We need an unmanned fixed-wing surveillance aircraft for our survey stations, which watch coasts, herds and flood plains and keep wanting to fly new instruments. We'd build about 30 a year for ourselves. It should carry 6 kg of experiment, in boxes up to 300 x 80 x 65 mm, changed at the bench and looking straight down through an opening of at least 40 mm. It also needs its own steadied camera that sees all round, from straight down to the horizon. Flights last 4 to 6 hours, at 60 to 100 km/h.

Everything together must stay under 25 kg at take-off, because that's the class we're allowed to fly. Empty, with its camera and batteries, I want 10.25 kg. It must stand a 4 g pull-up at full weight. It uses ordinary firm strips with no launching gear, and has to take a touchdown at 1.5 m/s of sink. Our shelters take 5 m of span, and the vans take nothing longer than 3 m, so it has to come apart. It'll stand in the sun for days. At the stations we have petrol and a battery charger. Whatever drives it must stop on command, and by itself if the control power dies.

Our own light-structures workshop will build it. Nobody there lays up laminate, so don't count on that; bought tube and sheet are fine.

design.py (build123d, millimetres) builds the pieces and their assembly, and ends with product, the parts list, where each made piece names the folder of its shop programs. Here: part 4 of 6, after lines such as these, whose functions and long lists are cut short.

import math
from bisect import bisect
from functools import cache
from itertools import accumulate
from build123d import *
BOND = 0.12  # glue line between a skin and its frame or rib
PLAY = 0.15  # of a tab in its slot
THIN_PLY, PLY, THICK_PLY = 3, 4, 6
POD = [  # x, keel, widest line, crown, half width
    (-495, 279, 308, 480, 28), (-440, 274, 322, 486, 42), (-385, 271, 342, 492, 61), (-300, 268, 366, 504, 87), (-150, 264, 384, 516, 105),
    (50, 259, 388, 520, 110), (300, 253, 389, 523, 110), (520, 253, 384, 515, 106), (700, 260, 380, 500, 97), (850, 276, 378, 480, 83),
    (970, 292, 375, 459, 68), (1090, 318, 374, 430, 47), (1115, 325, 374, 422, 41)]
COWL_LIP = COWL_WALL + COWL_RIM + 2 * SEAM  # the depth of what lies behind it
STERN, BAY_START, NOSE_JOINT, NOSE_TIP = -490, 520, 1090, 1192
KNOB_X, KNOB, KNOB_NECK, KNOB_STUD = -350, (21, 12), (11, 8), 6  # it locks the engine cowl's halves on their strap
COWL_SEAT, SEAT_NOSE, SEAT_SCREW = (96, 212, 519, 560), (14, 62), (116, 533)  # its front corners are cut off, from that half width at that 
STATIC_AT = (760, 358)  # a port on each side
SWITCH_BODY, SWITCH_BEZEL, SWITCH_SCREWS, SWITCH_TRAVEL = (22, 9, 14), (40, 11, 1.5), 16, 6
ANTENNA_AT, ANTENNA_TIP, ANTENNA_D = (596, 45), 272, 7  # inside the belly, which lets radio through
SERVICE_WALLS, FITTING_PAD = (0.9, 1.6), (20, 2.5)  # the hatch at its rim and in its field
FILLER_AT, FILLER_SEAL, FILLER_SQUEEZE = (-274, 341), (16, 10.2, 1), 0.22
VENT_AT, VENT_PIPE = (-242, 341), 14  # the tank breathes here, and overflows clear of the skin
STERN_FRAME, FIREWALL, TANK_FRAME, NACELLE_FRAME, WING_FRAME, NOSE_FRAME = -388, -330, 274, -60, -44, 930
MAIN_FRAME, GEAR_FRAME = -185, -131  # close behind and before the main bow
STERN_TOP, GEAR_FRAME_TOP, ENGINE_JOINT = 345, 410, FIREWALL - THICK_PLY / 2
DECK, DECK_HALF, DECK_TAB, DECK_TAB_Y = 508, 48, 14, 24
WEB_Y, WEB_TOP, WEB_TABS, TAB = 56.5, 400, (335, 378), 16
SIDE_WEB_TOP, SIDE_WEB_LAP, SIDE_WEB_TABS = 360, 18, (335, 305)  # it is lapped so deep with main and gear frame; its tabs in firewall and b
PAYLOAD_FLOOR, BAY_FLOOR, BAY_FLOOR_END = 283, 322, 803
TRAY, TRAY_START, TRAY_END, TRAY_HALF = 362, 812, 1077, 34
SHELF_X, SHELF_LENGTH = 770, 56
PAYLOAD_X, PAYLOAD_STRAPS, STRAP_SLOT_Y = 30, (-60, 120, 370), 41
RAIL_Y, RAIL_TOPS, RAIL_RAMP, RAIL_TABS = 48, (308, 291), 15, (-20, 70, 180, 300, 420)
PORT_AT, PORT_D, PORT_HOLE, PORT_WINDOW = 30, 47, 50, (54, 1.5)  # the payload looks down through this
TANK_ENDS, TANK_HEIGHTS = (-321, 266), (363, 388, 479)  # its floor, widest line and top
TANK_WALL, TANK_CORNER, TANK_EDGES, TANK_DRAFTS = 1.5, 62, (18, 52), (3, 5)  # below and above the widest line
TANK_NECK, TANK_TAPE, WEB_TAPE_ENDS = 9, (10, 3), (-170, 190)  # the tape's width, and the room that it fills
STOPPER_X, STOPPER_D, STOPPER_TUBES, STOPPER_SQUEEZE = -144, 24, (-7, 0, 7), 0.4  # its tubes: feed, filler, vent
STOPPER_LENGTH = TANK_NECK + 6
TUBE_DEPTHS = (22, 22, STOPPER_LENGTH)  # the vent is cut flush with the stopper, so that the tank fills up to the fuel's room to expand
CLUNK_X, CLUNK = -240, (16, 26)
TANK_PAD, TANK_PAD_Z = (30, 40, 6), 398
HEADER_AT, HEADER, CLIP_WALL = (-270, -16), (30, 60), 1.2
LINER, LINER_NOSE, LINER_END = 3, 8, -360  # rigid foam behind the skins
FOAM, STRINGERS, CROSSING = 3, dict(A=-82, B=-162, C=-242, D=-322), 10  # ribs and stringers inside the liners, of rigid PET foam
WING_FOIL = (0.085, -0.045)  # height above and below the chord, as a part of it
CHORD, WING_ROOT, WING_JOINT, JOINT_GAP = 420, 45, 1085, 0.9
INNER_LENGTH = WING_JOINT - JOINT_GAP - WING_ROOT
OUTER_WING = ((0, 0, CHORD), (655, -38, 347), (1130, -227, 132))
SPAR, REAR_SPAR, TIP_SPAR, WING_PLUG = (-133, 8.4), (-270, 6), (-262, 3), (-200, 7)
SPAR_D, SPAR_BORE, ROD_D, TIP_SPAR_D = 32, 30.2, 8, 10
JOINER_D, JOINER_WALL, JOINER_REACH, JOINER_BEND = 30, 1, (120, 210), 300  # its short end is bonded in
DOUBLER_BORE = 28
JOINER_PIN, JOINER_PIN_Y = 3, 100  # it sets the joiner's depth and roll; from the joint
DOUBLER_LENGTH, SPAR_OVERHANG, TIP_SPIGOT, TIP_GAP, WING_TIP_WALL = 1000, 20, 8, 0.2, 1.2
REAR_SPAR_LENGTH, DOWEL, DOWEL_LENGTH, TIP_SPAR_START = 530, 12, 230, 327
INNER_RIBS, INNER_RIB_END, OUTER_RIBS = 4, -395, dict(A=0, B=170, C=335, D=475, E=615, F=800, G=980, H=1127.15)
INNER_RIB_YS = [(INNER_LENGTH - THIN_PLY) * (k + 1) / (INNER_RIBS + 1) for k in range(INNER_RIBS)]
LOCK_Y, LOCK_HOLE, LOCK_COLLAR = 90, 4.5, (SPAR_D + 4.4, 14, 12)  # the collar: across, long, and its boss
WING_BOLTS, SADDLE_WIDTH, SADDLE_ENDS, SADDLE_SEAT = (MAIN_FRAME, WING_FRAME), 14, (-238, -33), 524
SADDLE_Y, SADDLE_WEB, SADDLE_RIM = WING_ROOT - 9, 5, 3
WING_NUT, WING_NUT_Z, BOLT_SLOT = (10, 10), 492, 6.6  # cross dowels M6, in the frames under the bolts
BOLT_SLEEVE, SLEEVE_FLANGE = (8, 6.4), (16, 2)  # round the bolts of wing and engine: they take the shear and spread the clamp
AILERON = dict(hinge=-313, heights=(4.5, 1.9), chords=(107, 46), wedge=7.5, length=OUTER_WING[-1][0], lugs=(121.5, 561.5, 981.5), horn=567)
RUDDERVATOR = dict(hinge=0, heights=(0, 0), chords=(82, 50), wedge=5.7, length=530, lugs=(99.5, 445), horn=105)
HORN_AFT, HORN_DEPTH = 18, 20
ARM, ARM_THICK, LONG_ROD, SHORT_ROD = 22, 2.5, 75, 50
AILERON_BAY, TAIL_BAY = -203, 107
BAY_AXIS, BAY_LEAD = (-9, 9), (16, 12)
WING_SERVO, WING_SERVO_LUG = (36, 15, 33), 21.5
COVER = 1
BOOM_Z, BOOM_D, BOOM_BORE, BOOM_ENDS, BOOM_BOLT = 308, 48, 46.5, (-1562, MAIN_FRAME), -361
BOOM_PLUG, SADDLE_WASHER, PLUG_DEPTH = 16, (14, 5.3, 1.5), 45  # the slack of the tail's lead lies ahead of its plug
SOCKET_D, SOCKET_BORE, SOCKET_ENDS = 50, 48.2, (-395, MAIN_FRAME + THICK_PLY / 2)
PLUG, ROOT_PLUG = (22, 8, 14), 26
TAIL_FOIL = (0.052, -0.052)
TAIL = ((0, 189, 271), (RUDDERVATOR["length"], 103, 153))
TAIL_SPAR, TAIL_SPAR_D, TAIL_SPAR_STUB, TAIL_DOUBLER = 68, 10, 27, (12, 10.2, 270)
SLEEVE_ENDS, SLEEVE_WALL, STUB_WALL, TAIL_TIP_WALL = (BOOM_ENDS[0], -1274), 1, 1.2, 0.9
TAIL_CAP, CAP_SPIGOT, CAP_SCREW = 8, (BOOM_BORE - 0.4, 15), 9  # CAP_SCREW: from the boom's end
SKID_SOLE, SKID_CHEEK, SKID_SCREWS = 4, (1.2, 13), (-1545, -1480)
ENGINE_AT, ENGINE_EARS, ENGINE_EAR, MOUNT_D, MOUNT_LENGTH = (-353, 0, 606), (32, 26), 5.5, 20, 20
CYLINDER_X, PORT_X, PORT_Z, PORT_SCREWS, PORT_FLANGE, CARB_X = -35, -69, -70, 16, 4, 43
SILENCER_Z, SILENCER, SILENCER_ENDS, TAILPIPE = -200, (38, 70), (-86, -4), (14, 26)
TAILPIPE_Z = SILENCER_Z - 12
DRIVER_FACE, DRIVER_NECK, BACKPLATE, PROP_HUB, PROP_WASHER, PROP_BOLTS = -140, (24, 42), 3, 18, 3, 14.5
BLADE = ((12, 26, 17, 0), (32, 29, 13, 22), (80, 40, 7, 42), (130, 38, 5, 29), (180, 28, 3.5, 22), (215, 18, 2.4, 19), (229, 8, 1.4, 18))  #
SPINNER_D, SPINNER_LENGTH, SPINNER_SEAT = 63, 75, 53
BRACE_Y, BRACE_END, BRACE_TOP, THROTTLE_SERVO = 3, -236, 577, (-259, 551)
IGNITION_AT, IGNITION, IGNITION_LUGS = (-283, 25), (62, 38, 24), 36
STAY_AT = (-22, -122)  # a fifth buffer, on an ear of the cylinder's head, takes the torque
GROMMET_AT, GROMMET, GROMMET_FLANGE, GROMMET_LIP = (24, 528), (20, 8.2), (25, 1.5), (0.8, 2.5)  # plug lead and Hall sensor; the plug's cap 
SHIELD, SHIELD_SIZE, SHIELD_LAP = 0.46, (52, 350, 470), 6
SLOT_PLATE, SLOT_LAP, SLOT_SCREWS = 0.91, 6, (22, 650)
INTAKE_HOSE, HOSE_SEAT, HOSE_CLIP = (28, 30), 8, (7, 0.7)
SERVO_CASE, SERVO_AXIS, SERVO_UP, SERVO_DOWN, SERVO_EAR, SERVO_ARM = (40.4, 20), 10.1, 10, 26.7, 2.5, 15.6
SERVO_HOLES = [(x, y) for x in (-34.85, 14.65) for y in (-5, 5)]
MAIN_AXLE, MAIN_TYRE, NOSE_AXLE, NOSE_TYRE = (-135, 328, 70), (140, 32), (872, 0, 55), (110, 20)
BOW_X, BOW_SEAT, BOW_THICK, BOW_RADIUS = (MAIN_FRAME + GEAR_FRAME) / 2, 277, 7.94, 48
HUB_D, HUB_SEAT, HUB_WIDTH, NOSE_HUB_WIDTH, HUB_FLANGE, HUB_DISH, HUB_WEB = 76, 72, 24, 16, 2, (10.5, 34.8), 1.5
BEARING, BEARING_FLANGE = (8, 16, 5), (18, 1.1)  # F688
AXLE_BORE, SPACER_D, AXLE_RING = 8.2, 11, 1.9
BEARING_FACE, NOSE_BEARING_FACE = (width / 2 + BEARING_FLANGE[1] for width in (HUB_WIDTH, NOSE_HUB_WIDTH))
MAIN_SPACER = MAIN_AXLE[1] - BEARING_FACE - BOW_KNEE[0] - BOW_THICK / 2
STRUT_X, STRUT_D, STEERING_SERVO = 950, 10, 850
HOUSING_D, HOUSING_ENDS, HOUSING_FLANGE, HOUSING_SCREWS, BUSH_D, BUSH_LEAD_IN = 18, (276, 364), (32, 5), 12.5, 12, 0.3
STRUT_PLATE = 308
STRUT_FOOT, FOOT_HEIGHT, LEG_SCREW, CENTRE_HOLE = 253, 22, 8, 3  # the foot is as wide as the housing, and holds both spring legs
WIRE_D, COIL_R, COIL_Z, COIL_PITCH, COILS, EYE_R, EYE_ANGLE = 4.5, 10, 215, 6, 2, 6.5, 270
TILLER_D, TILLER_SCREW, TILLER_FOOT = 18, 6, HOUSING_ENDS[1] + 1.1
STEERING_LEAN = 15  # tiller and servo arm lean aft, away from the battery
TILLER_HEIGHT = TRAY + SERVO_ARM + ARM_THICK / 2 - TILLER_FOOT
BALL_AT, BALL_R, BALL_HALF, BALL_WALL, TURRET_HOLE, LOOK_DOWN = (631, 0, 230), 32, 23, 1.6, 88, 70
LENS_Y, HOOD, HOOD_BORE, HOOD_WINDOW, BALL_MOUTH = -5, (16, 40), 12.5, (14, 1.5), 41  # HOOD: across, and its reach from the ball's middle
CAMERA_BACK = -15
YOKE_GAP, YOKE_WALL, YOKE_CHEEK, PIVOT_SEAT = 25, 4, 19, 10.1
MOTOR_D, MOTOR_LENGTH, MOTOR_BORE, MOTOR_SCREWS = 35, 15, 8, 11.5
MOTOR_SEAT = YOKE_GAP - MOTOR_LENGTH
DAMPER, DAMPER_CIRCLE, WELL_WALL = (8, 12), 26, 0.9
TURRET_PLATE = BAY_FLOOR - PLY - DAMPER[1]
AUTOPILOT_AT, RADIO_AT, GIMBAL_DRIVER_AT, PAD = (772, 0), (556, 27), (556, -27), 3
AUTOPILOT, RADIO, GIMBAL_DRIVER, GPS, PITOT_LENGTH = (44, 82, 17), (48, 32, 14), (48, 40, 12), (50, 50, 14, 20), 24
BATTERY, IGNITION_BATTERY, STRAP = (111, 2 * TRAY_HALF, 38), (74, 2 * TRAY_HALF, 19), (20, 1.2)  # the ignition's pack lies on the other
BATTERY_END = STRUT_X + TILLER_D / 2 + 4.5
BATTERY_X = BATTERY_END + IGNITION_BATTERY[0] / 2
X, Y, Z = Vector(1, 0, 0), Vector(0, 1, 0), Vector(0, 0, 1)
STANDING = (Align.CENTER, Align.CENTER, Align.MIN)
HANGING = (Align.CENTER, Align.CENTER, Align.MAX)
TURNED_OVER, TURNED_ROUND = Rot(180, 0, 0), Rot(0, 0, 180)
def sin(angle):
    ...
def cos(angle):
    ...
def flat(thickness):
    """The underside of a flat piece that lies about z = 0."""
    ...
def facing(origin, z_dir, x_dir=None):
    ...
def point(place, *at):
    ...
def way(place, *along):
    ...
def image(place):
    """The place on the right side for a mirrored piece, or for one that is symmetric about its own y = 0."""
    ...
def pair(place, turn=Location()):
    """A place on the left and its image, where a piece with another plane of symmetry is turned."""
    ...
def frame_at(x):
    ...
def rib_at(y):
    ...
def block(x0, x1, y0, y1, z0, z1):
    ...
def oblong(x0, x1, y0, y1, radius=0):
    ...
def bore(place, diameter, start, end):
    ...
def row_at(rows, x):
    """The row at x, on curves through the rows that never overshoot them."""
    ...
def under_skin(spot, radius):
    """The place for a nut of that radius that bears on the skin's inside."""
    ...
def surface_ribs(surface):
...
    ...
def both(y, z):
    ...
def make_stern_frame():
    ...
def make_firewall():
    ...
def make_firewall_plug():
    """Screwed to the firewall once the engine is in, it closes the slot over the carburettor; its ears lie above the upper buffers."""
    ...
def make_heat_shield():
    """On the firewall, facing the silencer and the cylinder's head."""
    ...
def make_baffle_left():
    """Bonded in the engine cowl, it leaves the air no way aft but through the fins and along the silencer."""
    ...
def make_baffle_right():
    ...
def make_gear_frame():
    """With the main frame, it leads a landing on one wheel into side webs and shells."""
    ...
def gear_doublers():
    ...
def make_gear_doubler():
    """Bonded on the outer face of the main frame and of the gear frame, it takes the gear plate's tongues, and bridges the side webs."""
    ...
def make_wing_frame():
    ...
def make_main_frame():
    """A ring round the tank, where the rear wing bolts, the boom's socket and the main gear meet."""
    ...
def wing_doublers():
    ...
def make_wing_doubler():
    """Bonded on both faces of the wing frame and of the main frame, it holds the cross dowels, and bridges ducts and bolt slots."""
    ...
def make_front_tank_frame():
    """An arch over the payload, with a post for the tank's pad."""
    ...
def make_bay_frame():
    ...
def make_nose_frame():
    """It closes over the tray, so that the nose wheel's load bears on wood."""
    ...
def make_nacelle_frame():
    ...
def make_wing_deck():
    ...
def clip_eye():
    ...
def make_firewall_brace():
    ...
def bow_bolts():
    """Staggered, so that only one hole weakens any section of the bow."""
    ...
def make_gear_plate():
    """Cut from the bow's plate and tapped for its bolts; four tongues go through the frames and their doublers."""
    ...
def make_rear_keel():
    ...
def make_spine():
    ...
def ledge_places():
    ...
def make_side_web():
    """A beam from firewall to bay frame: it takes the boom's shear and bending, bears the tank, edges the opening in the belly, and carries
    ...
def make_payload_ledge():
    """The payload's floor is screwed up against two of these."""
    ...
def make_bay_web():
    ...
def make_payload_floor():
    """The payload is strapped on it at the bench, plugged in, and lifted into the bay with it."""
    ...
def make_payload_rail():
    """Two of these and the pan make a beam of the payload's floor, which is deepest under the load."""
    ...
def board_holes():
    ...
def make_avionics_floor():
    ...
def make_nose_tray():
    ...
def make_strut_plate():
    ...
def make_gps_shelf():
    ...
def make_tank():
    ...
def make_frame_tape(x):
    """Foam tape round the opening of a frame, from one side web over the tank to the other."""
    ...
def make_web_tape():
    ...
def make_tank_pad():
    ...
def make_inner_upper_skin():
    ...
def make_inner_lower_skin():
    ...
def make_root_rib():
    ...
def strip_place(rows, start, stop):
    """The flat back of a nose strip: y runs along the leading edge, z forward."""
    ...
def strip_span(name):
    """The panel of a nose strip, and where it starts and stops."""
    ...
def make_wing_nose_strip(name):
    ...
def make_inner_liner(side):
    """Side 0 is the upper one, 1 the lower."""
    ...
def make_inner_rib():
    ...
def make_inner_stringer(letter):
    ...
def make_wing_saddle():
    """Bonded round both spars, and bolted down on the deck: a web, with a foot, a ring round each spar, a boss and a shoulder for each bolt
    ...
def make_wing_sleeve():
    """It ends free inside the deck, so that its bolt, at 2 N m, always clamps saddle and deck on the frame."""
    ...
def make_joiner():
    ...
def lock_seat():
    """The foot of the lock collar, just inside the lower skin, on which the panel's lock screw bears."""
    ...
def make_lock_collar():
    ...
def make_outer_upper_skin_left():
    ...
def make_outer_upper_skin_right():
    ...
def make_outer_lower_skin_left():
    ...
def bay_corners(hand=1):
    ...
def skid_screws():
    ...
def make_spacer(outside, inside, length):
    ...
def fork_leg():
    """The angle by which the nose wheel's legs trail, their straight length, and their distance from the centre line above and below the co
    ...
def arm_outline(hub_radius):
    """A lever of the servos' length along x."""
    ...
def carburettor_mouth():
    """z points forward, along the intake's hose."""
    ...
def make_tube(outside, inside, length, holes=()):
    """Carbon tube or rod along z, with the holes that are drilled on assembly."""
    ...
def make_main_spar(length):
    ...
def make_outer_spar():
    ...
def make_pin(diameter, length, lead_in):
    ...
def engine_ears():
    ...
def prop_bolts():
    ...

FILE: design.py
def make_silencer():
    (rear, front), flange, tailpipe = SILENCER_ENDS, PORT_X - PORT_FLANGE, facing((0, 0, TAILPIPE_Z), -X)
    with BuildPart() as silencer:
        with BuildSketch(Plane.YZ.offset(rear)):
            with Locations((0, SILENCER_Z)):
                SlotOverall(SILENCER[1], SILENCER[0], rotation=90)
        extrude(amount=front - rear)
        fillet(silencer.edges().group_by(Axis.X)[0] + silencer.edges().group_by(Axis.X)[-1], 4)
        add([bore(tailpipe, TAILPIPE[0], -rear - 2, TAILPIPE[1] - rear), block(flange, PORT_X, -22, 22, PORT_Z - 10, PORT_Z + 10), block(flange - 13, flange + 1, -11, 11, SILENCER_Z, PORT_Z + 9)])
        add([bore(tailpipe, TAILPIPE[0] - 2, -rear - 20, TAILPIPE[1] + 1 - rear), *(bore(facing((flange, y, PORT_Z), X), 4.5, -1, 5) for y in (-PORT_SCREWS, PORT_SCREWS))], mode=Mode.SUBTRACT)
    return silencer.part


@cache
def make_buffer(diameter, length, thread, depth):
    """Rubber between two tapped ends."""
    with BuildPart() as mount:
        Cylinder(diameter / 2, length, align=STANDING)
        Cylinder(thread / 2, depth, align=STANDING, mode=Mode.SUBTRACT)
        with Locations((0, 0, length)):
            Hole(thread / 2, depth)
    return mount.part


def make_grommet():
    """Slit, so that it goes round leads that are already through their hole. It is pushed in from ahead, and its lip snaps out behind the firewall."""
    (outside, inside), (flange, thick), (lip, ramp), half = GROMMET, GROMMET_FLANGE, GROMMET_LIP, THICK_PLY / 2
    with BuildPart() as grommet:
        with BuildSketch(Plane.XZ):
            Polygon((inside / 2, -half - ramp), (outside / 2 - lip, -half - ramp), (outside / 2 + lip, -half), (outside / 2, -half), (outside / 2, half),
                    (flange / 2, half), (flange / 2, half + thick), (inside / 2, half + thick), align=None)
        revolve()
        add(block(0, flange, -0.1, 0.1, -9, 9), mode=Mode.SUBTRACT)
    return grommet.part


@cache
def make_hose_clip():
    """A spring band, whose ears stand along x."""
    (width, thick), radius = HOSE_CLIP, INTAKE_HOSE[0] / 2
    with BuildPart() as clip:
        with BuildSketch():
            Circle(radius + thick)
            add([oblong(radius - 2, radius + 6, y - thick / 2, y + thick / 2) for y in (-5, 5)])
            Circle(radius, mode=Mode.SUBTRACT)
        extrude(amount=width / 2, both=True)
    return clip.part


def make_prop_plate(diameter, thickness):
    with BuildPart() as plate:
        Cylinder(diameter / 2, thickness, align=STANDING)
        Hole(5)
        with Locations(*prop_bolts()):
            Hole(2.6)
    return plate.part

def make_propeller():
    """Turning about +z, the engine's way, it blows along +z, which is aft."""
    blade = Solid.make_loft([Wire([Edge.make_ellipse(chord / 2, thick / 2, Plane((radius, 0, PROP_HUB / 2), (0, cos(pitch), -sin(pitch)), X))])
                             for radius, chord, thick, pitch in BLADE])
    with BuildPart() as propeller:
        Cylinder(21, PROP_HUB, align=STANDING)
        with PolarLocations(0, 2):
            add(blade)
        Hole(5)
        with Locations(*prop_bolts()):
            Hole(2.6)
    return propeller.part


def make_spinner():
    with BuildPart() as spinner:
        with BuildSketch(Plane.XZ):
            Ellipse(SPINNER_D / 2, SPINNER_LENGTH)
            Ellipse(SPINNER_D / 2 - 1.2, SPINNER_LENGTH - 2, mode=Mode.SUBTRACT)
            add(oblong(0, 6, SPINNER_SEAT - 4, SPINNER_LENGTH - 2.5))
            add(oblong(2.7, 40, 0, 90), mode=Mode.INTERSECT)
            add(oblong(0, 4.5, SPINNER_SEAT, 90), mode=Mode.SUBTRACT)
        revolve()
        add(block(-40, 40, -15.5, 15.5, -1, PROP_HUB + 0.5), mode=Mode.SUBTRACT)
    return spinner.part


def make_ignition():
    with BuildPart() as ignition:
        with BuildSketch():
            RectangleRounded(*IGNITION[:2], 4)
        extrude(amount=IGNITION[2])
        with BuildSketch():
            SlotCenterToCenter(2 * IGNITION_LUGS, 10)
            with GridLocations(2 * IGNITION_LUGS, 1, 2, 1):
                Circle(1.6, mode=Mode.SUBTRACT)
        extrude(amount=3.6)
    return ignition.part


def make_servo():
    """Standard servo: the ears' underside is z = 0, the output's axis z."""
    middle = SERVO_AXIS - SERVO_CASE[0] / 2
    with BuildPart() as case:
        with BuildSketch(Plane((middle, 0, -SERVO_DOWN))):
            RectangleRounded(*SERVO_CASE, 1)
        extrude(amount=SERVO_DOWN + SERVO_UP)
        with BuildSketch():
            with Locations((middle, 0)):
                RectangleRounded(54.5, SERVO_CASE[1], 1.6)
            with Locations(*SERVO_HOLES):
                Circle(1.7, mode=Mode.SUBTRACT)  # through grommet and eyelet
        extrude(amount=SERVO_EAR)
        with Locations((0, 0, SERVO_UP), (-8, 0, SERVO_UP)):
            Cylinder(6.5, 1.6, align=STANDING)
        with Locations((0, 0, SERVO_UP + 1.6)):
            Hole(3, 4)
    return case.part


@cache
def make_servo_output():
    """The 25-tooth shaft with its arm and arm screw; z = 0 is the middle of the arm."""
    with BuildPart() as output:
        extrude(arm_outline(4.5).moved(Pos(0, 0, -ARM_THICK / 2)), ARM_THICK, dir=Z)
        Cylinder(4.4, 3.6, align=HANGING)
        Cylinder(2.95, 7.9, align=HANGING)
        Cylinder(2.7, 2.8, align=STANDING)
    return output.part


@cache
def make_wing_servo():
    """Flat servo with a lug at each end; z = 0 is the middle of its arm."""
    length, thick, height = WING_SERVO
    with BuildPart() as case:
        with BuildSketch(Plane((BAY_AXIS[0], 0, -5))):
            RectangleRounded(length, thick, 1.5)
        extrude(amount=-height)
        with BuildSketch(Plane.XZ.offset(-1)):
            with Locations((BAY_AXIS[0], -WING_SERVO_LUG)):
                SlotCenterToCenter(2 * WING_SERVO_LUG, 7)
                with GridLocations(2 * WING_SERVO_LUG, 1, 2, 1):
                    Circle(1.2, mode=Mode.SUBTRACT)
        extrude(amount=2)
        with Locations((0, 0, -5)):
            Cylinder(5.5, 1, align=STANDING)
        with Locations((0, 0, -4)):
            Hole(3, 4)
    return case.part


@cache
def make_clevis():
    """Its pin is a screw along z, tight in the cheek under its head, so that it can't pinch the fork; its M3 thread lies along x."""
    with BuildPart() as clevis:
        with BuildSketch(flat(7)):
            Circle(3)
            add(oblong(0, 12, -3, 3))
        extrude(amount=7)
        add(bore(facing((0, 0, 0), X), 5.6, 11, 20))
        add([block(-4, 9, -4, 4, -1.45, 1.45), bore(facing((0, 0, 0), X), 3, 10, 21), bore(Pos(), 2.1, -4, 0), bore(Pos(), 2, 0, 4)], mode=Mode.SUBTRACT)
    return clevis.part


def make_tyre(diameter, width, hub_width):
    seat = hub_width / 2 - HUB_FLANGE
    with BuildPart() as tyre:
        with BuildSketch(Plane.XZ):
            add(oblong(HUB_D / 2 + 0.1, diameter / 2, -width / 2, width / 2, width / 2 - 4))
            add(oblong(HUB_SEAT / 2, HUB_D / 2 + 8, -seat, seat))
        revolve()
    return tyre.part


def make_wheel_bearing_outer():
    """z = 0 is the face under its flange."""
    with BuildPart() as ring:
        Cylinder(BEARING[1] / 2, BEARING[2] - BEARING_FLANGE[1], align=HANGING)
        Cylinder(BEARING_FLANGE[0] / 2, BEARING_FLANGE[1], align=STANDING)
        Hole(6.05)
        with Locations((0, 0, BEARING_FLANGE[1] - BEARING[2] / 2)):
            Cylinder(6.95, 2.04, mode=Mode.SUBTRACT)  # the race
    return ring.part


def make_wheel_bearing_inner():
    with BuildPart() as ring:
        with Locations((0, 0, BEARING_FLANGE[1])):
            Cylinder(6, BEARING[2], align=HANGING)
        with Locations((0, 0, BEARING_FLANGE[1] - BEARING[2] / 2)):
            Cylinder(6.9, 2)  # balls and cage
        Hole(BEARING[0] / 2)
    return ring.part


def make_bush():
    """As pressed in: it is sold oversize for an H7 seat."""
    with BuildPart() as bush:
        Cylinder(BUSH_D / 2, 9, align=HANGING)
        Cylinder(9, 1, align=STANDING)
        Hole(STRUT_D / 2 + 0.025)
    return bush.part


def make_motor_stator():
    """Gimbal motor with a hollow shaft; z = 0 is the stator's face."""
    with BuildPart() as stator:
        Cylinder(MOTOR_D / 2, 4.5, align=STANDING)
        Cylinder(MOTOR_D / 2 - 2.1, 10, align=STANDING)
        Hole(MOTOR_BORE / 2)
        with PolarLocations(MOTOR_SCREWS, 3):
            Cylinder(1.25, 5, align=STANDING, mode=Mode.SUBTRACT)
    return stator.part


def make_motor_rotor():
    with BuildPart() as rotor:
        with Locations((0, 0, MOTOR_LENGTH)):
            Cylinder(MOTOR_D / 2, 10, align=HANGING)
            Hole(MOTOR_BORE / 2)
            with PolarLocations(MOTOR_SCREWS, 3):
                Hole(1.25, 4)
        Cylinder(MOTOR_D / 2 - 2, 10.1, align=STANDING, mode=Mode.SUBTRACT)
    return rotor.part


def make_slip_ring():
    with BuildPart() as capsule:
        Cylinder(6.25, PLY, align=HANGING)
        Cylinder(8, 1.5, align=STANDING)
        Cylinder(6.25, 14, align=STANDING)
        with Locations((0, 0, -PLY)):
            Cylinder(2.55, 10, align=STANDING, mode=Mode.SUBTRACT)
    return capsule.part


def make_camera():
    with BuildPart() as camera:
        add(block(CAMERA_BACK, 12, -15, MOTOR_SEAT - 6, -11, 11))
        add(bore(facing((0, LENS_Y, 0), X), 12, 12, 19))
    return camera.part


def make_case(length, width, height, radius=3):
    """A boxed unit standing on z = 0."""
    with BuildPart() as case:
        with BuildSketch():
            RectangleRounded(length, width, radius)
        extrude(amount=height)
        chamfer(case.edges().group_by(Axis.Z)[-1], 1)
    return case.part


def make_strap(width, height):
    """Closed round a section of that size."""
    with BuildPart() as strap:
        with BuildSketch(Plane.YZ.offset(-STRAP[0] / 2)):
            RectangleRounded(width + 2 * STRAP[1], height + 2 * STRAP[1], STRAP[1])
            Rectangle(width, height, mode=Mode.SUBTRACT)
        extrude(amount=STRAP[0])
    return strap.part


def make_knob():
    """Its stud points down from z = 0."""
    with BuildPart() as knob:
        with Locations((0, 0, KNOB_NECK[1])):
            Cylinder(KNOB[0] / 2, KNOB[1], align=STANDING)
        fillet(knob.edges().group_by(Axis.Z)[-1], 0.6 * KNOB[1])
        fillet(knob.edges().group_by(Axis.Z)[0], KNOB[1] / 3)
        Cylinder(KNOB_NECK[0] / 2, KNOB_NECK[1], align=STANDING)
        Cylinder(1.5, KNOB_STUD, align=HANGING)
    return knob.part


def make_panel_unit(opening):
    """A switch or socket with its bezel on z = 0."""
    with BuildPart() as unit:
        with BuildSketch():
            RectangleRounded(*SWITCH_BODY[:2], 2)
        extrude(amount=-SWITCH_BODY[2])
        with BuildSketch():
            RectangleRounded(*SWITCH_BEZEL[:2], 2)
            with GridLocations(2 * SWITCH_SCREWS, 1, 2, 1):
                Circle(1.1, mode=Mode.SUBTRACT)
        extrude(amount=SWITCH_BEZEL[2])
        with Locations((0, 0, SWITCH_BEZEL[2])):
            Box(*opening, 6, align=HANGING, mode=Mode.SUBTRACT)
    return unit.part


def make_slider():
    with BuildPart() as slider:
        with Locations((SWITCH_TRAVEL / 2, 0, SWITCH_BEZEL[2] - 6)):
            Box(5, 4.9, 10, align=STANDING)
    return slider.part


def make_plug(pins, length=PLUG[2]):
    """Six ways; z = 0 is its mating face."""
    with BuildPart() as plug:
        Box(*PLUG[:2], length, align=HANGING)
        with GridLocations(3, 1, 6, 1):
            if pins:
                Cylinder(0.5, 6, align=STANDING)
            else:
                Hole(0.8, 6)
    return plug.part


def make_bulkhead(thread, length, collar, height, nipple):
    """A fitting with a collar on z = 0, a thread below it and a hose nipple at its end."""
    with BuildPart() as fitting:
        Cylinder(thread / 2, length, align=HANGING)
        Cylinder(collar / 2, height, align=STANDING)
        chamfer(fitting.edges().group_by(Axis.Z)[-1], min(2, height / 4))
        with Locations((0, 0, nipple[0])):
            Cylinder(2, nipple[1] - nipple[0], align=STANDING)
        Hole(1.25)
    return fitting.part


def make_stopper():
    """Rubber, drawn tight by its own screw so that it swells in the tank's neck and under it; z = 0 is the neck's top."""
    with BuildPart() as stopper:
        Cylinder(STOPPER_D / 2, STOPPER_LENGTH, align=HANGING)
        with Locations((0, 0, -STOPPER_SQUEEZE)):
            Cylinder(STOPPER_D / 2 + TANK_WALL, 3, align=STANDING)
        with Locations((0, 0, -TANK_NECK - TANK_WALL)):
            Cylinder(STOPPER_D / 2 + 1.2, 4, align=HANGING)
        for x, depth in zip(STOPPER_TUBES, TUBE_DEPTHS):
            with Locations((x, 0, -depth)):
                Cylinder(2, depth + 10, align=STANDING)
                Hole(1.25)
    return stopper.part


def make_fuel_pot(diameter, length, ends):
    """The header tank or the clunk, along x, with a hose nipple at each of the ends."""
    with BuildPart() as pot:
        Cylinder(diameter / 2, length, rotation=(0, 90, 0))
        fillet(pot.edges().filter_by(GeomType.CIRCLE), 3)
        add([bore(facing((0, 0, 0), X * end), 4, 0, length / 2 + 9) for end in ends])
    return pot.part


def make_p_clip():
    radius = HEADER[0] / 2 + CLIP_WALL
    with BuildPart() as clip:
        with BuildSketch(Plane.YZ.offset(-6)):
            Circle(radius)
            add(oblong(-clip_eye() - 5, 0, -radius, 3.6 - radius))
            Circle(HEADER[0] / 2, mode=Mode.SUBTRACT)
        extrude(amount=12)
        with Locations((0, -clip_eye(), 0)):
            Hole(1.6)
    return clip.part


def make_antenna():
    """A stub on a bulkhead thread; z = 0 is under the floor."""
    with BuildPart() as antenna:
        Cylinder(4.5, 12, align=HANGING)
        Cylinder(ANTENNA_D / 2, BAY_FLOOR - PLY - ANTENNA_TIP, align=HANGING)
        fillet(antenna.edges().group_by(Axis.Z)[0], 3)
        Cylinder(3, 12, align=STANDING)
    return antenna.part


# Fasteners. Each screw in a metal thread that has no locknut, jam nut or lock washer goes in with medium threadlocker

CAP_HEADS = {2: (3.8, 2, 1.5), 2.5: (4.5, 2.5, 2), 3: (5.5, 3, 2.5), 4: (7, 4, 3), 5: (8.5, 5, 4), 6: (10, 6, 5), 8: (13, 8, 6)}  # ISO 4762: across, high, key
BUTTON_HEADS = {3: (5.7, 1.65, 2), 4: (7.6, 2.2, 2.5), 5: (9.5, 2.75, 3), 8: (14, 4.4, 5)}  # ISO 7380
WASHERS = {3: (7, 3.2, 0.5), 4: (9, 4.3, 0.8), 5: (10, 5.3, 1), 8: (16, 8.4, 1.6)}  # ISO 7089: outside, bore, thickness
LOCK_WASHER = (10, 6.4, 1)
COARSE = {2: 0.4, 2.5: 0.45, 3: 0.5, 4: 0.7, 5: 0.8, 6: 1, 8: 1.25}
PAN_HEADS = {2: (4, 1.6, 1.3), 2.2: (4.2, 1.8, 1.3), 2.9: (5.6, 2.4, 1.8)}


@cache
def make_screw(d, length, head, domed=False):
    width, height, key = head
    with BuildPart() as screw:
        Cylinder(width / 2, height, align=STANDING)
        if domed:
            fillet(screw.edges().group_by(Axis.Z)[-1], 0.7 * height)
        Cylinder(d / 2, length, align=HANGING)
        with BuildSketch(Plane.XY.offset(height)):
            RegularPolygon(key / 2, 6, major_radius=False)
        extrude(amount=-0.55 * height, mode=Mode.SUBTRACT)
    return screw.part


def make_cap_screw(d, length):
    return make_screw(d, length, CAP_HEADS[d])


def make_button_screw(d, length):
    return make_screw(d, length, BUTTON_HEADS[d], True)


def make_pan_screw(d, length):
    return make_screw(d, length, PAN_HEADS[d], True)


@cache
def make_stud(d, length):
    """Set screw or threaded rod, from z = 0 down."""
    with BuildPart() as stud:
        Cylinder(d / 2, length, align=HANGING)
        chamfer(stud.edges().group_by(Axis.Z)[0], 0.11 * d)
    return stud.part


@cache
def make_nut(d, flats, height, collar=0):
    with BuildPart() as nut:
        with BuildSketch():
            RegularPolygon(flats / 2, 6, major_radius=False)
        extrude(amount=height)
        if collar:
            Cylinder(0.45 * flats, height + collar, align=STANDING)
        Hole(d / 2)
    return nut.part


@cache
def make_insert(d, length):
    with BuildPart() as insert:
        Cylinder((d + 1) / 2, length, align=HANGING)
        Hole(d / 2)
    return insert.part


@cache
def make_tee_nut(d, height, flange, thick, barrel):
    with BuildPart() as nut:
        Cylinder(flange / 2, thick, align=STANDING)
        Cylinder(barrel / 2, height - thick, align=HANGING)
        Hole(d / 2)
    return nut.part


@cache
def make_cross_dowel():
    """Its slotted end is z = 0, and its thread runs along x."""
    diameter, length = WING_NUT
    with BuildPart() as dowel:
        Cylinder(diameter / 2, length, align=HANGING)
        chamfer(dowel.edges().filter_by(GeomType.CIRCLE), 0.5)
        with Locations(facing((0, 0, -length / 2), X)):
            Cylinder(3, 2 * diameter, mode=Mode.SUBTRACT)
        Box(2 * diameter, 1.5, 3, mode=Mode.SUBTRACT)
    return dowel.part


def make_washer(d):
    return make_spacer(*WASHERS[d])


# Places

def grid(xs, ys):
    return [(x, y) for x in xs for y in ys]


def on_circle(place, radius):
    return [place * Rot(0, 0, a) * Pos(radius, 0, 0) for a in (0, 120, 240)]


def linkage(arm, eye, length):
    """A pushrod from a servo's arm to an eye: the places of its two clevises, and of the rod."""
    start, axis = point(arm, ARM, 0, 0), way(arm, 0, 0, 1)
    along = (eye - start).normalized()
    return [facing(start, axis, along), facing(eye, axis, -along)], facing((start + eye) / 2 + along * length / 2, along)


def surface_rib_places(panel, surface, k):
    return pair(panel * surface_place(surface) * rib_at(surface_ribs(surface)[k]), TURNED_OVER)


def skin_places(panel, surface, hand):
    """A control surface's skin is the upper one on its own side, and the lower one on the other."""
    own, other = pair(panel * surface_place(surface))[::hand]
    return [own, other * TURNED_OVER]


def panel_rib_places(panel, y):
    return pair(panel * rib_at(y + THIN_PLY / 2), TURNED_OVER)


# Words for the product

def copies(name, *numbers):
    return [f"{name}-{n}" for n in numbers]


def share(name, each, k):
    """The copies that belong to the k-th of several like groups."""
    return copies(name, *range(each * k + 1, each * k + each + 1))


def xyz(v):
    return [round(c, 4) for c in Vector(v)]


def made(material, finish, *names, **words):
    return {name: {"folder": name.lower().replace(" ", "_"), "material": material, "finish": finish, **words} for name in names}


def bought(name, material, finish, grams, *threads, **words):
    return {"bought": name, "material": material, "finish": finish, "grams": grams, **({"threads": list(threads)} if threads else {}), **words}


def thread(d, start, end, male=False, pitch=None):
    return {"male": male, "d": d, "pitch": pitch or COARSE[d], "from": xyz(start), "to": xyz(end)}


def carbon(outside, inside, length):
    name = f"carbon tube {outside} x {inside} x {length:.0f}" if inside else f"carbon rod {outside} x {length:.0f}"
    return bought(name, "carbon fibre", "black plastic", round(1.55e-3 * math.pi / 4 * (outside ** 2 - inside ** 2) * length))


def foam_sheet(part, density):
    return bought(f"rigid PMI foam sheet {LINER} mm, flat, grid-scored, {density} kg/m3, cut to outline", "foam", "white foam", round(density * part.volume / 1e6))


def joined(how, these, those):
    return [[a, b, how] for a in these for b in those]


def glued(these, those):
    return joined("glue", these, those)


def hinge(name, on, moves, place, axis=Z, **words):
    return {"name": name, "type": "hinge", "on": on, "moves": moves, "at": xyz(place.position), "axis": xyz(way(place, *axis)), **words}


def put(names, source=None, travel=None, **words):
    step = {"put": [names] if isinstance(names, str) else names, **words}
    return step if source is None else {**step, "from": xyz(Vector(source).normalized()), "travel": travel}


def each(names, places, travel=30):
    """Screws, nuts and the like, each along the z of its place."""
    return [put(name, way(place, 0, 0, 1), travel) for name, place in zip(names, places)]


def group(name, *steps):
    return {"group": name, "steps": list(steps)}


def cable(d, finish, *points, body="frame"):
    """A point is x, y, z, or a body and a point on it."""
    stops = [(p[0], Vector(p[1])) if isinstance(p, tuple) and isinstance(p[0], str) else (body, Vector(p)) for p in points]
    runs = [(b[1] - a[1]).normalized() for a, b in zip(stops, stops[1:])]
    return {"d": d, "finish": finish, "through": [[name, xyz(at), xyz((a + b).normalized())] for (name, at), a, b in zip(stops, [runs[0], *runs], [*runs, runs[-1]])]}


def lead(d, *points, cores=2, body="frame"):
    """Cores side by side: minus, plus and signal."""
    def beside(p, shift):
        return (p[0], p[1] + shift) if isinstance(p, tuple) and isinstance(p[0], str) else Vector(p) + shift
    return [cable(d, finish, *(beside(p, Vector(1, 1, 1) * 0.6 * d * (k - (cores - 1) / 2)) for p in points), body=body)
            for k, finish in enumerate(("black plastic", "red plastic", "orange plastic")[:cores])]


if __name__ == "__main__":
    here = Location()

    # Fuselage
    shell_spots = (cowl_spots(), hatch_spots(), stern_spots())
    blocks = [place for spots in shell_spots for spot in spots for place in pair(spot)]
    shell_screws = [place for spots in shell_spots for spot in spots for place in pair(head_place(spot))]
    switches = [image(spot) for spot in switch_spots()]
    switch_screws = [image(spot) * Pos(0, 0, SWITCH_BEZEL[2]) for spot in switch_screw_spots()]
    switch_nuts = [image(under_skin(spot, 2)) for spot in switch_screw_spots()]
    lip_screws = [*(place for spot in (*lip_spots(0), *lip_spots(1), side_spot(*SEAT_SCREW)) for place in pair(spot)), *service_spots(), *(spot for k in range(3) for spot in strap_spots(k))]
    lip_inserts = [place * Pos(0, 0, -COWL_LIP - 0.05) for place in lip_screws]
    static_ports = pair(side_spot(*STATIC_AT))
    door_nuts = [Pos(x, y, PAYLOAD_FLOOR + THICK_PLY) for x, y in door_screws()]
    door_washers = [Pos(x, y, PAYLOAD_FLOOR - THIN_PLY) * TURNED_OVER for x, y in door_screws()]
    payload_socket = ledge_places()[1] * facing((0, 0, (THICK_PLY + PLUG[1]) / 2), Y, X)
    stopper = Pos(STOPPER_X, 0, TANK_HEIGHTS[2] + TANK_NECK)
    clunk = Pos(CLUNK_X, 0, TANK_HEIGHTS[0] + TANK_WALL + CLUNK[0] / 2)
    vent, filler = (side_spot(*at) * Pos(0, 0, 0.1) for at in (VENT_AT, FILLER_AT))
    vent_nut, filler_seat = (side_spot(*at) * Pos(0, 0, -FITTING_PAD[1]) * TURNED_OVER for at in (VENT_AT, FILLER_AT))
    filler_seal = filler_seat * Pos(0, 0, -FILLER_SQUEEZE)
    filler_nut = filler_seal * Pos(0, 0, FILLER_SEAL[2])
    header = Pos(*HEADER_AT, DECK + CLIP_WALL + HEADER[0] / 2)
    ignition = Pos(*IGNITION_AT, DECK)
    pitot = facing((NOSE_TIP + 2 - PITOT_LENGTH, 0, row_at(POD, NOSE_JOINT)[1]), X)

    # Wing and tail
    inner_skins = [WING * Pos(0, y, 0) for y in (WING_ROOT, -WING_ROOT - INNER_LENGTH)]
    root_ribs = [WING * rib_at(side * (WING_ROOT + THIN_PLY / 2 + y)) for side in (1, -1) for y in (0, INNER_LENGTH - THIN_PLY)]
    inner_ribs = [place * rib_at(y + FOAM / 2) for place in inner_skins for y in INNER_RIB_YS]
    stringers = lambda letter: [place * frame_at(STRINGERS[letter]) for place in inner_skins]
    outer_stringers = pair(OUTER * frame_at(STRINGERS["B"]), TURNED_OVER)
    spanwise = lambda panel, at, y: panel * facing((at[0], y, at[1]), Y, X)
    spar_length, outer_spar_length = 2 * (WING_JOINT - JOINT_GAP), OUTER_RIBS["E"] + SPAR_OVERHANG
    tip_spar_length, tail_spar_length = AILERON["length"] - TIP_SPAR_START + TIP_SPIGOT, TAIL_SPAR_STUB + RUDDERVATOR["length"] + TIP_SPIGOT
    wing_bolts = [Pos(x, y, SADDLE_SEAT) for x, y in grid(WING_BOLTS, (SADDLE_Y, -SADDLE_Y))]
    wing_nuts = [bolt * facing((WING_NUT[1] / 2, 0, WING_NUT_Z - SADDLE_SEAT), X, Z) for bolt in wing_bolts]
    nose_strips = lambda panel, name, *turn: pair(panel * strip_place(*strip_span(name)), *turn)
    lock_screws = pair(OUTER * Pos(SPAR[0], LOCK_Y, lock_seat()) * TURNED_OVER)
    root_plugs, wing_plugs = (pair(spanwise(WING, WING_PLUG, y)) for y in (WING_ROOT, spar_length / 2))
    boom_washers, boom_inserts = (pair(facing((BOOM_BOLT, y, BOOM_Z), Y, X)) for y in (SOCKET_D / 2, BOOM_BORE / 2 - 0.2))
    skid_bolts = [facing((x, (THIN_PLY + PLAY) / 2 + SKID_CHEEK[0], z), Y) for x, z in skid_screws()]
    on_boom = lambda x, toward=X: facing((x, 0, BOOM_Z), toward, Y)
    tail_plug = on_boom(BOOM_ENDS[1] - PLUG_DEPTH + THIN_PLY)
    cap_inserts, cap_screws = (pair(facing((BOOM_ENDS[0] + CAP_SCREW, y, BOOM_Z), Y)) for y in (CAP_SPIGOT[0] / 2 - 0.1, BOOM_D / 2 + BOND + SLEEVE_WALL))

    # The four control surfaces: left and right aileron, left and right ruddervator
    panels = [*pair(OUTER), *pair(TAIL_PANEL)]
    kinds = ((OUTER, AILERON), (TAIL_PANEL, RUDDERVATOR))
    hinges = [place for panel, surface in kinds for place in pair(panel * hinge_place(surface))]
    lugs = [pair(panel * hinge_place(surface) * Pos(0, y, 0))[side] for panel, surface in kinds for side in (0, 1) for y in surface["lugs"]]
    aileron_cores, ruddervator_cores = ([place * core_place(surface) for place in skin_places(panel, surface, 1)] for panel, surface in kinds)
    horns = [place for panel, surface in kinds for place in pair(panel * horn_place(surface))]
    bays = [*pair(OUTER * bay_place(OUTER_WING, WING_FOIL, AILERON, AILERON_BAY, 1)), *pair(TAIL_PANEL * bay_place(TAIL, TAIL_FOIL, RUDDERVATOR, TAIL_BAY, -1))]
    hands = (1, -1, -1, 1)
    wing_servos, wing_arms = ([bay * facing((BAY_AXIS[0], 0, BAY_AXIS[1]), -Y * hand, x_dir) for bay, hand in zip(bays, hands)] for x_dir in (-X, -Z))
    lug_screws = [bay * facing((x, hand * WING_SERVO_LUG, BAY_AXIS[1] - 1), -Z) for bay, hand in zip(bays, hands) for x in (-WING_SERVO_LUG, WING_SERVO_LUG)]
    covers = [bay * Pos(0, 0, -COVER / 2) * (TURNED_OVER if hand < 0 else here) for bay, hand in zip(bays, hands)]
    cover_screws = [bay * facing((x, y, -COVER), -Z) for bay, hand in zip(bays, hands) for x, y in bay_corners(hand)]

    # Engine, throttle and steering
    mounts = [ENGINE * facing((0, y, z), X) for y, z in (*engine_ears(), STAY_AT)]
    firewall_sleeves = [mount * Pos(0, 0, MOUNT_LENGTH + THICK_PLY) for mount in mounts]
    plug_screws = [facing((ENGINE_JOINT - SLOT_PLATE, y, z), -X) for y, z in both(*SLOT_SCREWS)]
    plug_washers = [screw * Pos(0, 0, -SLOT_PLATE - THICK_PLY) * TURNED_OVER for screw in plug_screws]
    hose_clips = [carburettor_mouth() * Pos(0, 0, z) for z in (-HOSE_SEAT / 2, INTAKE_HOSE[1] - 1.5 * HOSE_SEAT)]
    lock_washers = [*(mount * Pos(0, 0, -ENGINE_EAR) * TURNED_OVER for mount in mounts), *(place * Pos(0, 0, SLEEVE_FLANGE[1]) for place in firewall_sleeves + wing_bolts)]
    silencer_screws = [ENGINE * facing((PORT_X - PORT_FLANGE, y, PORT_Z), -X) for y in (-PORT_SCREWS, PORT_SCREWS)]
    crank = ENGINE * facing((DRIVER_FACE, 0, 0), -X, Z)
    prop_screws = [crank * Pos(x, y, BACKPLATE + PROP_HUB + PROP_WASHER) for x, y in prop_bolts()]
    servos = [Pos(STEERING_SERVO, 0, TRAY) * TURNED_ROUND, facing((THROTTLE_SERVO[0], BRACE_Y + PLY / 2, THROTTLE_SERVO[1]), Y, X)]
    carburettor = Vector(ENGINE_AT[0] + CARB_X, BRACE_Y + PLY / 2 + SERVO_ARM, ENGINE_AT[2])
    half_throttle = (point(servos[1], 0, 0, SERVO_ARM) - carburettor).cross(Y)
    lever, straight_ahead = facing(carburettor, Y, half_throttle), Vector(-sin(STEERING_LEAN), cos(STEERING_LEAN), 0)
    arms = [*wing_arms, *(facing(point(servo, 0, 0, SERVO_ARM), way(servo, 0, 0, 1), x_dir) for servo, x_dir in zip(servos, (straight_ahead, half_throttle)))]
    servo_screws = [servo * Pos(x, y, SERVO_EAR) for servo in servos for x, y in SERVO_HOLES]
    servo_nuts = [screw * Pos(0, 0, -SERVO_EAR - PLY) * TURNED_OVER for screw in servo_screws]
    tiller = facing((STRUT_X, 0, TILLER_FOOT), Z, straight_ahead)
    eyes = [*(point(horn, HORN_AFT - 2, 0, -HORN_DEPTH) for horn in horns), point(tiller, ARM, 0, TILLER_HEIGHT - ARM_THICK / 2), point(lever, ARM, 0, 0)]
    links = [linkage(arm, eye, length) for arm, eye, length in zip(arms, eyes, [LONG_ROD] * 5 + [SHORT_ROD])]
    clevises, rods = [place for ends, rod in links for place in ends], [rod for ends, rod in links]

    # Landing gear: left, right and nose wheel, each with z along its axle
    wheels = [*pair(facing(MAIN_AXLE, Y, X)), facing(NOSE_AXLE, Y, X)]
    bearings = [wheel * turn * Pos(0, 0, width / 2) for wheel, width in zip(wheels, (HUB_WIDTH, HUB_WIDTH, NOSE_HUB_WIDTH)) for turn in (here, TURNED_OVER)]
    axle_rings = [*(wheel * Pos(0, 0, BEARING_FACE) for wheel in wheels[:2]), *(wheels[2] * turn * Pos(0, 0, NOSE_BEARING_FACE) for turn in (here, TURNED_OVER))]
    fork_faces = (fork_leg()[3] + WIRE_D / 2, NOSE_BEARING_FACE + AXLE_RING)
    axle_washers = [*(wheel * TURNED_OVER * Pos(0, 0, BEARING_FACE + MAIN_SPACER + BOW_THICK) for wheel in wheels[:2]), *(wheels[2] * turn * Pos(0, 0, y) for y in fork_faces for turn in (TURNED_OVER, here))]
    bow_washers = [Pos(x, y, BOW_SEAT - BOW_THICK) * TURNED_OVER for x, y in bow_bolts()]
    housing = Pos(STRUT_X, 0, HOUSING_ENDS[1]) * TURNED_ROUND
    housing_screws = on_circle(Pos(STRUT_X, 0, TRAY) * TURNED_ROUND, HOUSING_SCREWS)
    tiller_screw = tiller * facing((-TILLER_D / 2, 0, TILLER_SCREW), -X)
    leg_screws = pair(facing((STRUT_X + WIRE_D / 2 + 6, fork_leg()[2], STRUT_FOOT + LEG_SCREW), X))

    # Turret and avionics
    turret = Pos(BALL_AT)
    ball = turret * Rot(0, LOOK_DOWN, 0)
    pan_motor = facing((*BALL_AT[:2], TURRET_PLATE - PLY), -Z, X)
    dampers = on_circle(Pos(*BALL_AT[:2], TURRET_PLATE), DAMPER_CIRCLE)
    damper_screws = [*(place * Pos(0, 0, -PLY) * TURNED_OVER for place in dampers), *(place * Pos(0, 0, DAMPER[1] + PLY) for place in dampers)]
    gyro = ball * facing((CAMERA_BACK, LENS_Y, 0), -X)
    stators, rotors = ([pan_motor, place * facing((0, YOKE_GAP, 0), -Y, X)] for place in (turret, ball))
    stator_screws = [place for stator in stators for place in on_circle(stator * Pos(0, 0, -PLY) * TURNED_OVER, MOTOR_SCREWS)]
    rotor_screws = [place for rotor in rotors for place in on_circle(rotor * Pos(0, 0, MOTOR_LENGTH + 3), MOTOR_SCREWS)]
    lid = ball * facing((0, -BALL_HALF, 0), -Y)
    pivot = turret * facing((0, -YOKE_GAP, 0), -Y)
    standoffs = [Pos(x, y, BAY_FLOOR) for x, y in board_holes()]
    pads = [Pos(*AUTOPILOT_AT, BAY_FLOOR), Pos(*RADIO_AT, BAY_FLOOR), Pos(*GIMBAL_DRIVER_AT, BAY_FLOOR), Pos(SHELF_X, 0, WEB_TOP), *(Pos(BATTERY_X, 0, z) for z in (TRAY, TRAY + PAD + BATTERY[2]))]
    on_pad = Pos(0, 0, PAD)
    batteries = [Pos(BATTERY_END + BATTERY[0] / 2, 0, TRAY + PAD), pads[5] * on_pad]
    strapped = PLY + 2 * PAD + BATTERY[2] + IGNITION_BATTERY[2]

    assembly = Compound(children=[
        here * make_pod_side_left(),  # Pod side left-1
        here * make_pod_side_right(),  # Pod side right-1
        here * make_cowl_left(),  # Cowl left-1
        here * make_cowl_right(),  # Cowl right-1

        here * make_engine_cowl_left(),  # Engine cowl left-1
        here * make_engine_cowl_right(),  # Engine cowl right-1
        here * make_belly(),  # Belly-1
        here * make_hatch(),  # Hatch-1
        here * make_nose_cone(),  # Nose cone-1
        frame_at(STERN_FRAME) * make_baffle_left(),  # Baffle left-1
        frame_at(STERN_FRAME) * make_baffle_right(),  # Baffle right-1
        here * make_hatch_lip_left(0),  # Rear lip left-1
        here * make_hatch_lip_right(0),  # Rear lip right-1
        here * make_hatch_lip_left(1),  # Front lip left-1
        here * make_hatch_lip_right(1),  # Front lip right-1
        here * make_cowl_seat(),  # Cowl seat-1
        here * make_service_frame(),  # Service frame-1
        here * make_service_hatch(),  # Service hatch-1
        here * make_cowl_strap(0),  # Rear cowl strap-1
        here * make_cowl_strap(1),  # Front cowl strap-1
        here * make_cowl_strap(2),  # Engine cowl strap-1
        *[place * make_insert(3, 4) for place in lip_inserts],  # Lip insert
        *[place * make_button_screw(3, 6) for place in lip_screws[:-1]],  # Lip screw
        knob_spot() * make_knob(),  # Cowl knob-1
        *[place * make_nut_block() for place in blocks[:8]],  # Nut block
        *[place * make_hatch_block() for place in blocks[8:12]],  # Hatch block
        *[place * make_stern_block() for place in blocks[12:]],  # Stern block
        *[place * make_insert(3, 4) for place in blocks],  # Shell insert
        *[place * make_button_screw(3, 6) for place in shell_screws],  # Shell screw
        frame_at(STERN_FRAME) * make_stern_frame(),  # Stern frame-1
        frame_at(FIREWALL) * make_firewall(),  # Firewall-1
        frame_at(ENGINE_JOINT - BOND - SHIELD / 2) * make_heat_shield(),  # Heat shield-1
        frame_at(ENGINE_JOINT - SLOT_PLATE / 2) * make_firewall_plug(),  # Firewall plug-1
        *[place * make_button_screw(3, 14) for place in plug_screws],  # Plug screw
        *[place * make_washer(3) for place in plug_washers],  # Plug washer
        *[place * Pos(0, 0, WASHERS[3][2]) * make_nut(3, 5.5, 2.4, 1.6) for place in plug_washers],  # Plug nut
        frame_at(FIREWALL) * Pos(GROMMET_AT) * make_grommet(),  # Lead grommet-1
        frame_at(MAIN_FRAME) * make_main_frame(),  # Main frame-1
        frame_at(GEAR_FRAME) * make_gear_frame(),  # Gear frame-1
        frame_at(WING_FRAME) * make_wing_frame(),  # Wing frame-1
        *[frame_at(x) * make_wing_doubler() for x in wing_doublers()],  # Wing doubler
        frame_at(TANK_FRAME) * make_front_tank_frame(),  # Front tank frame-1
        frame_at(BAY_START) * make_bay_frame(),  # Bay frame-1
        frame_at(NOSE_FRAME) * make_nose_frame(),  # Nose frame-1
        frame_at(NACELLE_FRAME) * make_nacelle_frame(),  # Nacelle frame-1
        Pos(0, 0, DECK - THICK_PLY / 2) * make_wing_deck(),  # Wing deck-1
        rib_at(BRACE_Y) * make_firewall_brace(),  # Firewall brace-1
        Pos(0, 0, BOW_SEAT + BOW_THICK / 2) * make_gear_plate(),  # Gear plate-1
        *[frame_at(x) * make_gear_doubler() for x in gear_doublers()],  # Gear doubler
        rib_at(0) * make_rear_keel(),  # Rear keel-1
        rib_at(0) * make_spine(),  # Spine-1
        *[rib_at(y) * make_side_web() for y in (WEB_Y, -WEB_Y)],  # Side web
        *[rib_at(y) * make_bay_web() for y in (WEB_Y, -WEB_Y)],  # Bay web
        Pos(0, 0, PAYLOAD_FLOOR - THIN_PLY / 2) * make_payload_floor(),  # Payload floor-1
        *[rib_at(y) * make_payload_rail() for y in (RAIL_Y, -RAIL_Y)],  # Payload rail
        here * make_payload_pan(),  # Payload pan-1
        here * make_window_well(),  # Window well-1
        Pos(PORT_AT, 0, PAYLOAD_FLOOR - THIN_PLY - BOND - PORT_WINDOW[1] / 2) * make_payload_window(),  # Payload window-1
        *[Pos(x, 0, PAYLOAD_FLOOR - THIN_PLY / 2) * make_strap(2 * STRAP_SLOT_Y - 3, THIN_PLY) for x in PAYLOAD_STRAPS],  # Payload strap
        *[place * make_payload_ledge() for place in ledge_places()],  # Payload ledge
        *[place * make_tee_nut(4, 8, 15, 1.1, 5.3) for place in door_nuts],  # Payload nut
        *[place * make_washer(4) for place in door_washers],  # Payload washer
        *[place * Pos(0, 0, WASHERS[4][2]) * make_cap_screw(4, 12) for place in door_washers],  # Payload screw
        payload_socket * make_plug(False),  # Payload socket-1
        Pos(0, 0, BAY_FLOOR - PLY / 2) * make_avionics_floor(),  # Avionics floor-1
        Pos(0, 0, TRAY - PLY / 2) * make_nose_tray(),  # Nose tray-1
        Pos(0, 0, STRUT_PLATE - PLY / 2) * make_strut_plate(),  # Strut plate-1
        Pos(0, 0, WEB_TOP - THIN_PLY / 2) * make_gps_shelf(),  # GPS shelf-1

        Pos(0, 0, TANK_HEIGHTS[1]) * make_tank(),  # Tank-1
        frame_at(WING_FRAME) * make_frame_tape(WING_FRAME),  # Frame tape-1
        frame_at(MAIN_FRAME) * make_frame_tape(MAIN_FRAME),  # Rear frame tape-1
        *[Pos(sum(WEB_TAPE_ENDS) / 2, y, SIDE_WEB_TOP) * make_web_tape() for y in (WEB_Y, -WEB_Y)],  # Web tape
        *[frame_at(x + side * TANK_PAD[2] / 2) * Pos(0, TANK_PAD_Z, 0) * make_tank_pad() for x, side in zip(TANK_ENDS, (-1, 1))],  # Tank pad
        stopper * make_stopper(),  # Tank stopper-1
        clunk * make_fuel_pot(*CLUNK, [1]),  # Clunk-1
        vent * make_bulkhead(8, 8, 14, 3, (-16, VENT_PIPE)),  # Vent fitting-1
        vent_nut * make_nut(8, 13, 4),  # Vent nut-1
        filler * make_bulkhead(10, 9, 16, 8, (-16, -8)),  # Filler valve-1
        filler_seal * make_spacer(*FILLER_SEAL),  # Filler seal-1
        filler_nut * make_nut(10, 16, 5),  # Filler nut-1
        header * make_fuel_pot(*HEADER, [-1, 1]),  # Header tank-1
        header * make_p_clip(),  # Header clip-1
        Pos(HEADER_AT[0], HEADER_AT[1] - clip_eye(), DECK + 3.6) * make_pan_screw(2.9, 9.5),  # Clip screw-1

        spanwise(WING, SPAR, -spar_length / 2) * make_main_spar(spar_length),  # Main spar-1
        spanwise(WING, SPAR, -DOUBLER_LENGTH / 2) * make_tube(JOINER_D, DOUBLER_BORE, DOUBLER_LENGTH),  # Spar doubler-1
        spanwise(WING, REAR_SPAR, -REAR_SPAR_LENGTH / 2) * make_tube(ROD_D, ROD_D - 2, REAR_SPAR_LENGTH),  # Rear spar-1
        *[place * make_tube(ROD_D, ROD_D - 2, DOWEL_LENGTH) for place in pair(spanwise(WING, REAR_SPAR, WING_JOINT + DOWEL - DOWEL_LENGTH))],  # Wing dowel
        *[place * make_inner_upper_skin() for place in inner_skins],  # Inner upper skin
        *[place * make_inner_lower_skin() for place in inner_skins],  # Inner lower skin
        *[place * make_inner_liner(0) for place in inner_skins],  # Inner liner
        *[place * make_inner_liner(1) for place in inner_skins],  # Inner lower liner
        *[place * strip_place(*strip_span("inner")) * make_wing_nose_strip("inner") for place in inner_skins],  # Inner nose strip
        *[place * make_root_rib() for place in root_ribs],  # Root rib
        *[place * make_inner_rib() for place in inner_ribs],  # Inner rib
        *[place * make_inner_stringer("A") for place in stringers("A")],  # Stringer A
        *[place * make_inner_stringer("B") for place in stringers("B")],  # Stringer B
        *[place * make_inner_stringer("C") for place in stringers("C")],  # Stringer C
        *[place * make_inner_stringer("D") for place in stringers("D")],  # Stringer D
        *[Pos(0, y, 0) * make_wing_saddle() for y in (SADDLE_Y, -SADDLE_Y)],  # Wing saddle
        *[place * make_wing_sleeve() for place in wing_bolts],  # Wing sleeve
        *[place * Pos(0, 0, LOCK_WASHER[2]) * make_cap_screw(6, 40) for place in lock_washers[10:]],  # Wing bolt
        *[place * make_cross_dowel() for place in wing_nuts],  # Wing nut
        *[place * make_joiner() for place in pair(WING * Pos(SPAR[0], WING_JOINT, SPAR[1]), TURNED_ROUND)],  # Joiner
        *[place * make_pin(JOINER_PIN, SPAR_D, 0.3) for place in pair(WING * facing((SPAR[0] - SPAR_D / 2, WING_JOINT - JOINER_PIN_Y, SPAR[1]), X))],  # Joiner pin
        *[place * make_plug(False) for place in wing_plugs],  # Wing socket
        *[place * TURNED_OVER * make_plug(True) for place in wing_plugs],  # Wing plug
        *[place * TURNED_OVER * make_plug(False) for place in root_plugs],  # Root socket
        *[place * make_plug(True, ROOT_PLUG) for place in root_plugs],  # Root plug
        *[place * make_outer_spar() for place in pair(spanwise(OUTER, SPAR, 0), TURNED_ROUND)],  # Outer spar
        *[place * make_tube(TIP_SPAR_D, TIP_SPAR_D - 2, tip_spar_length) for place in pair(spanwise(OUTER, TIP_SPAR, TIP_SPAR_START))],  # Tip spar
        *[place * make_lock_collar() for place in pair(OUTER * Pos(SPAR[0], LOCK_Y, SPAR[1]))],  # Lock collar
        *[place * make_insert(4, 6) for place in lock_screws],  # Lock insert
        *[place * make_button_screw(4, 16) for place in lock_screws],  # Lock screw
        panels[0] * make_outer_upper_skin_left(),  # Outer upper skin left-1
        panels[1] * make_outer_upper_skin_right(),  # Outer upper skin right-1
        panels[0] * make_outer_lower_skin_left(),  # Outer lower skin left-1
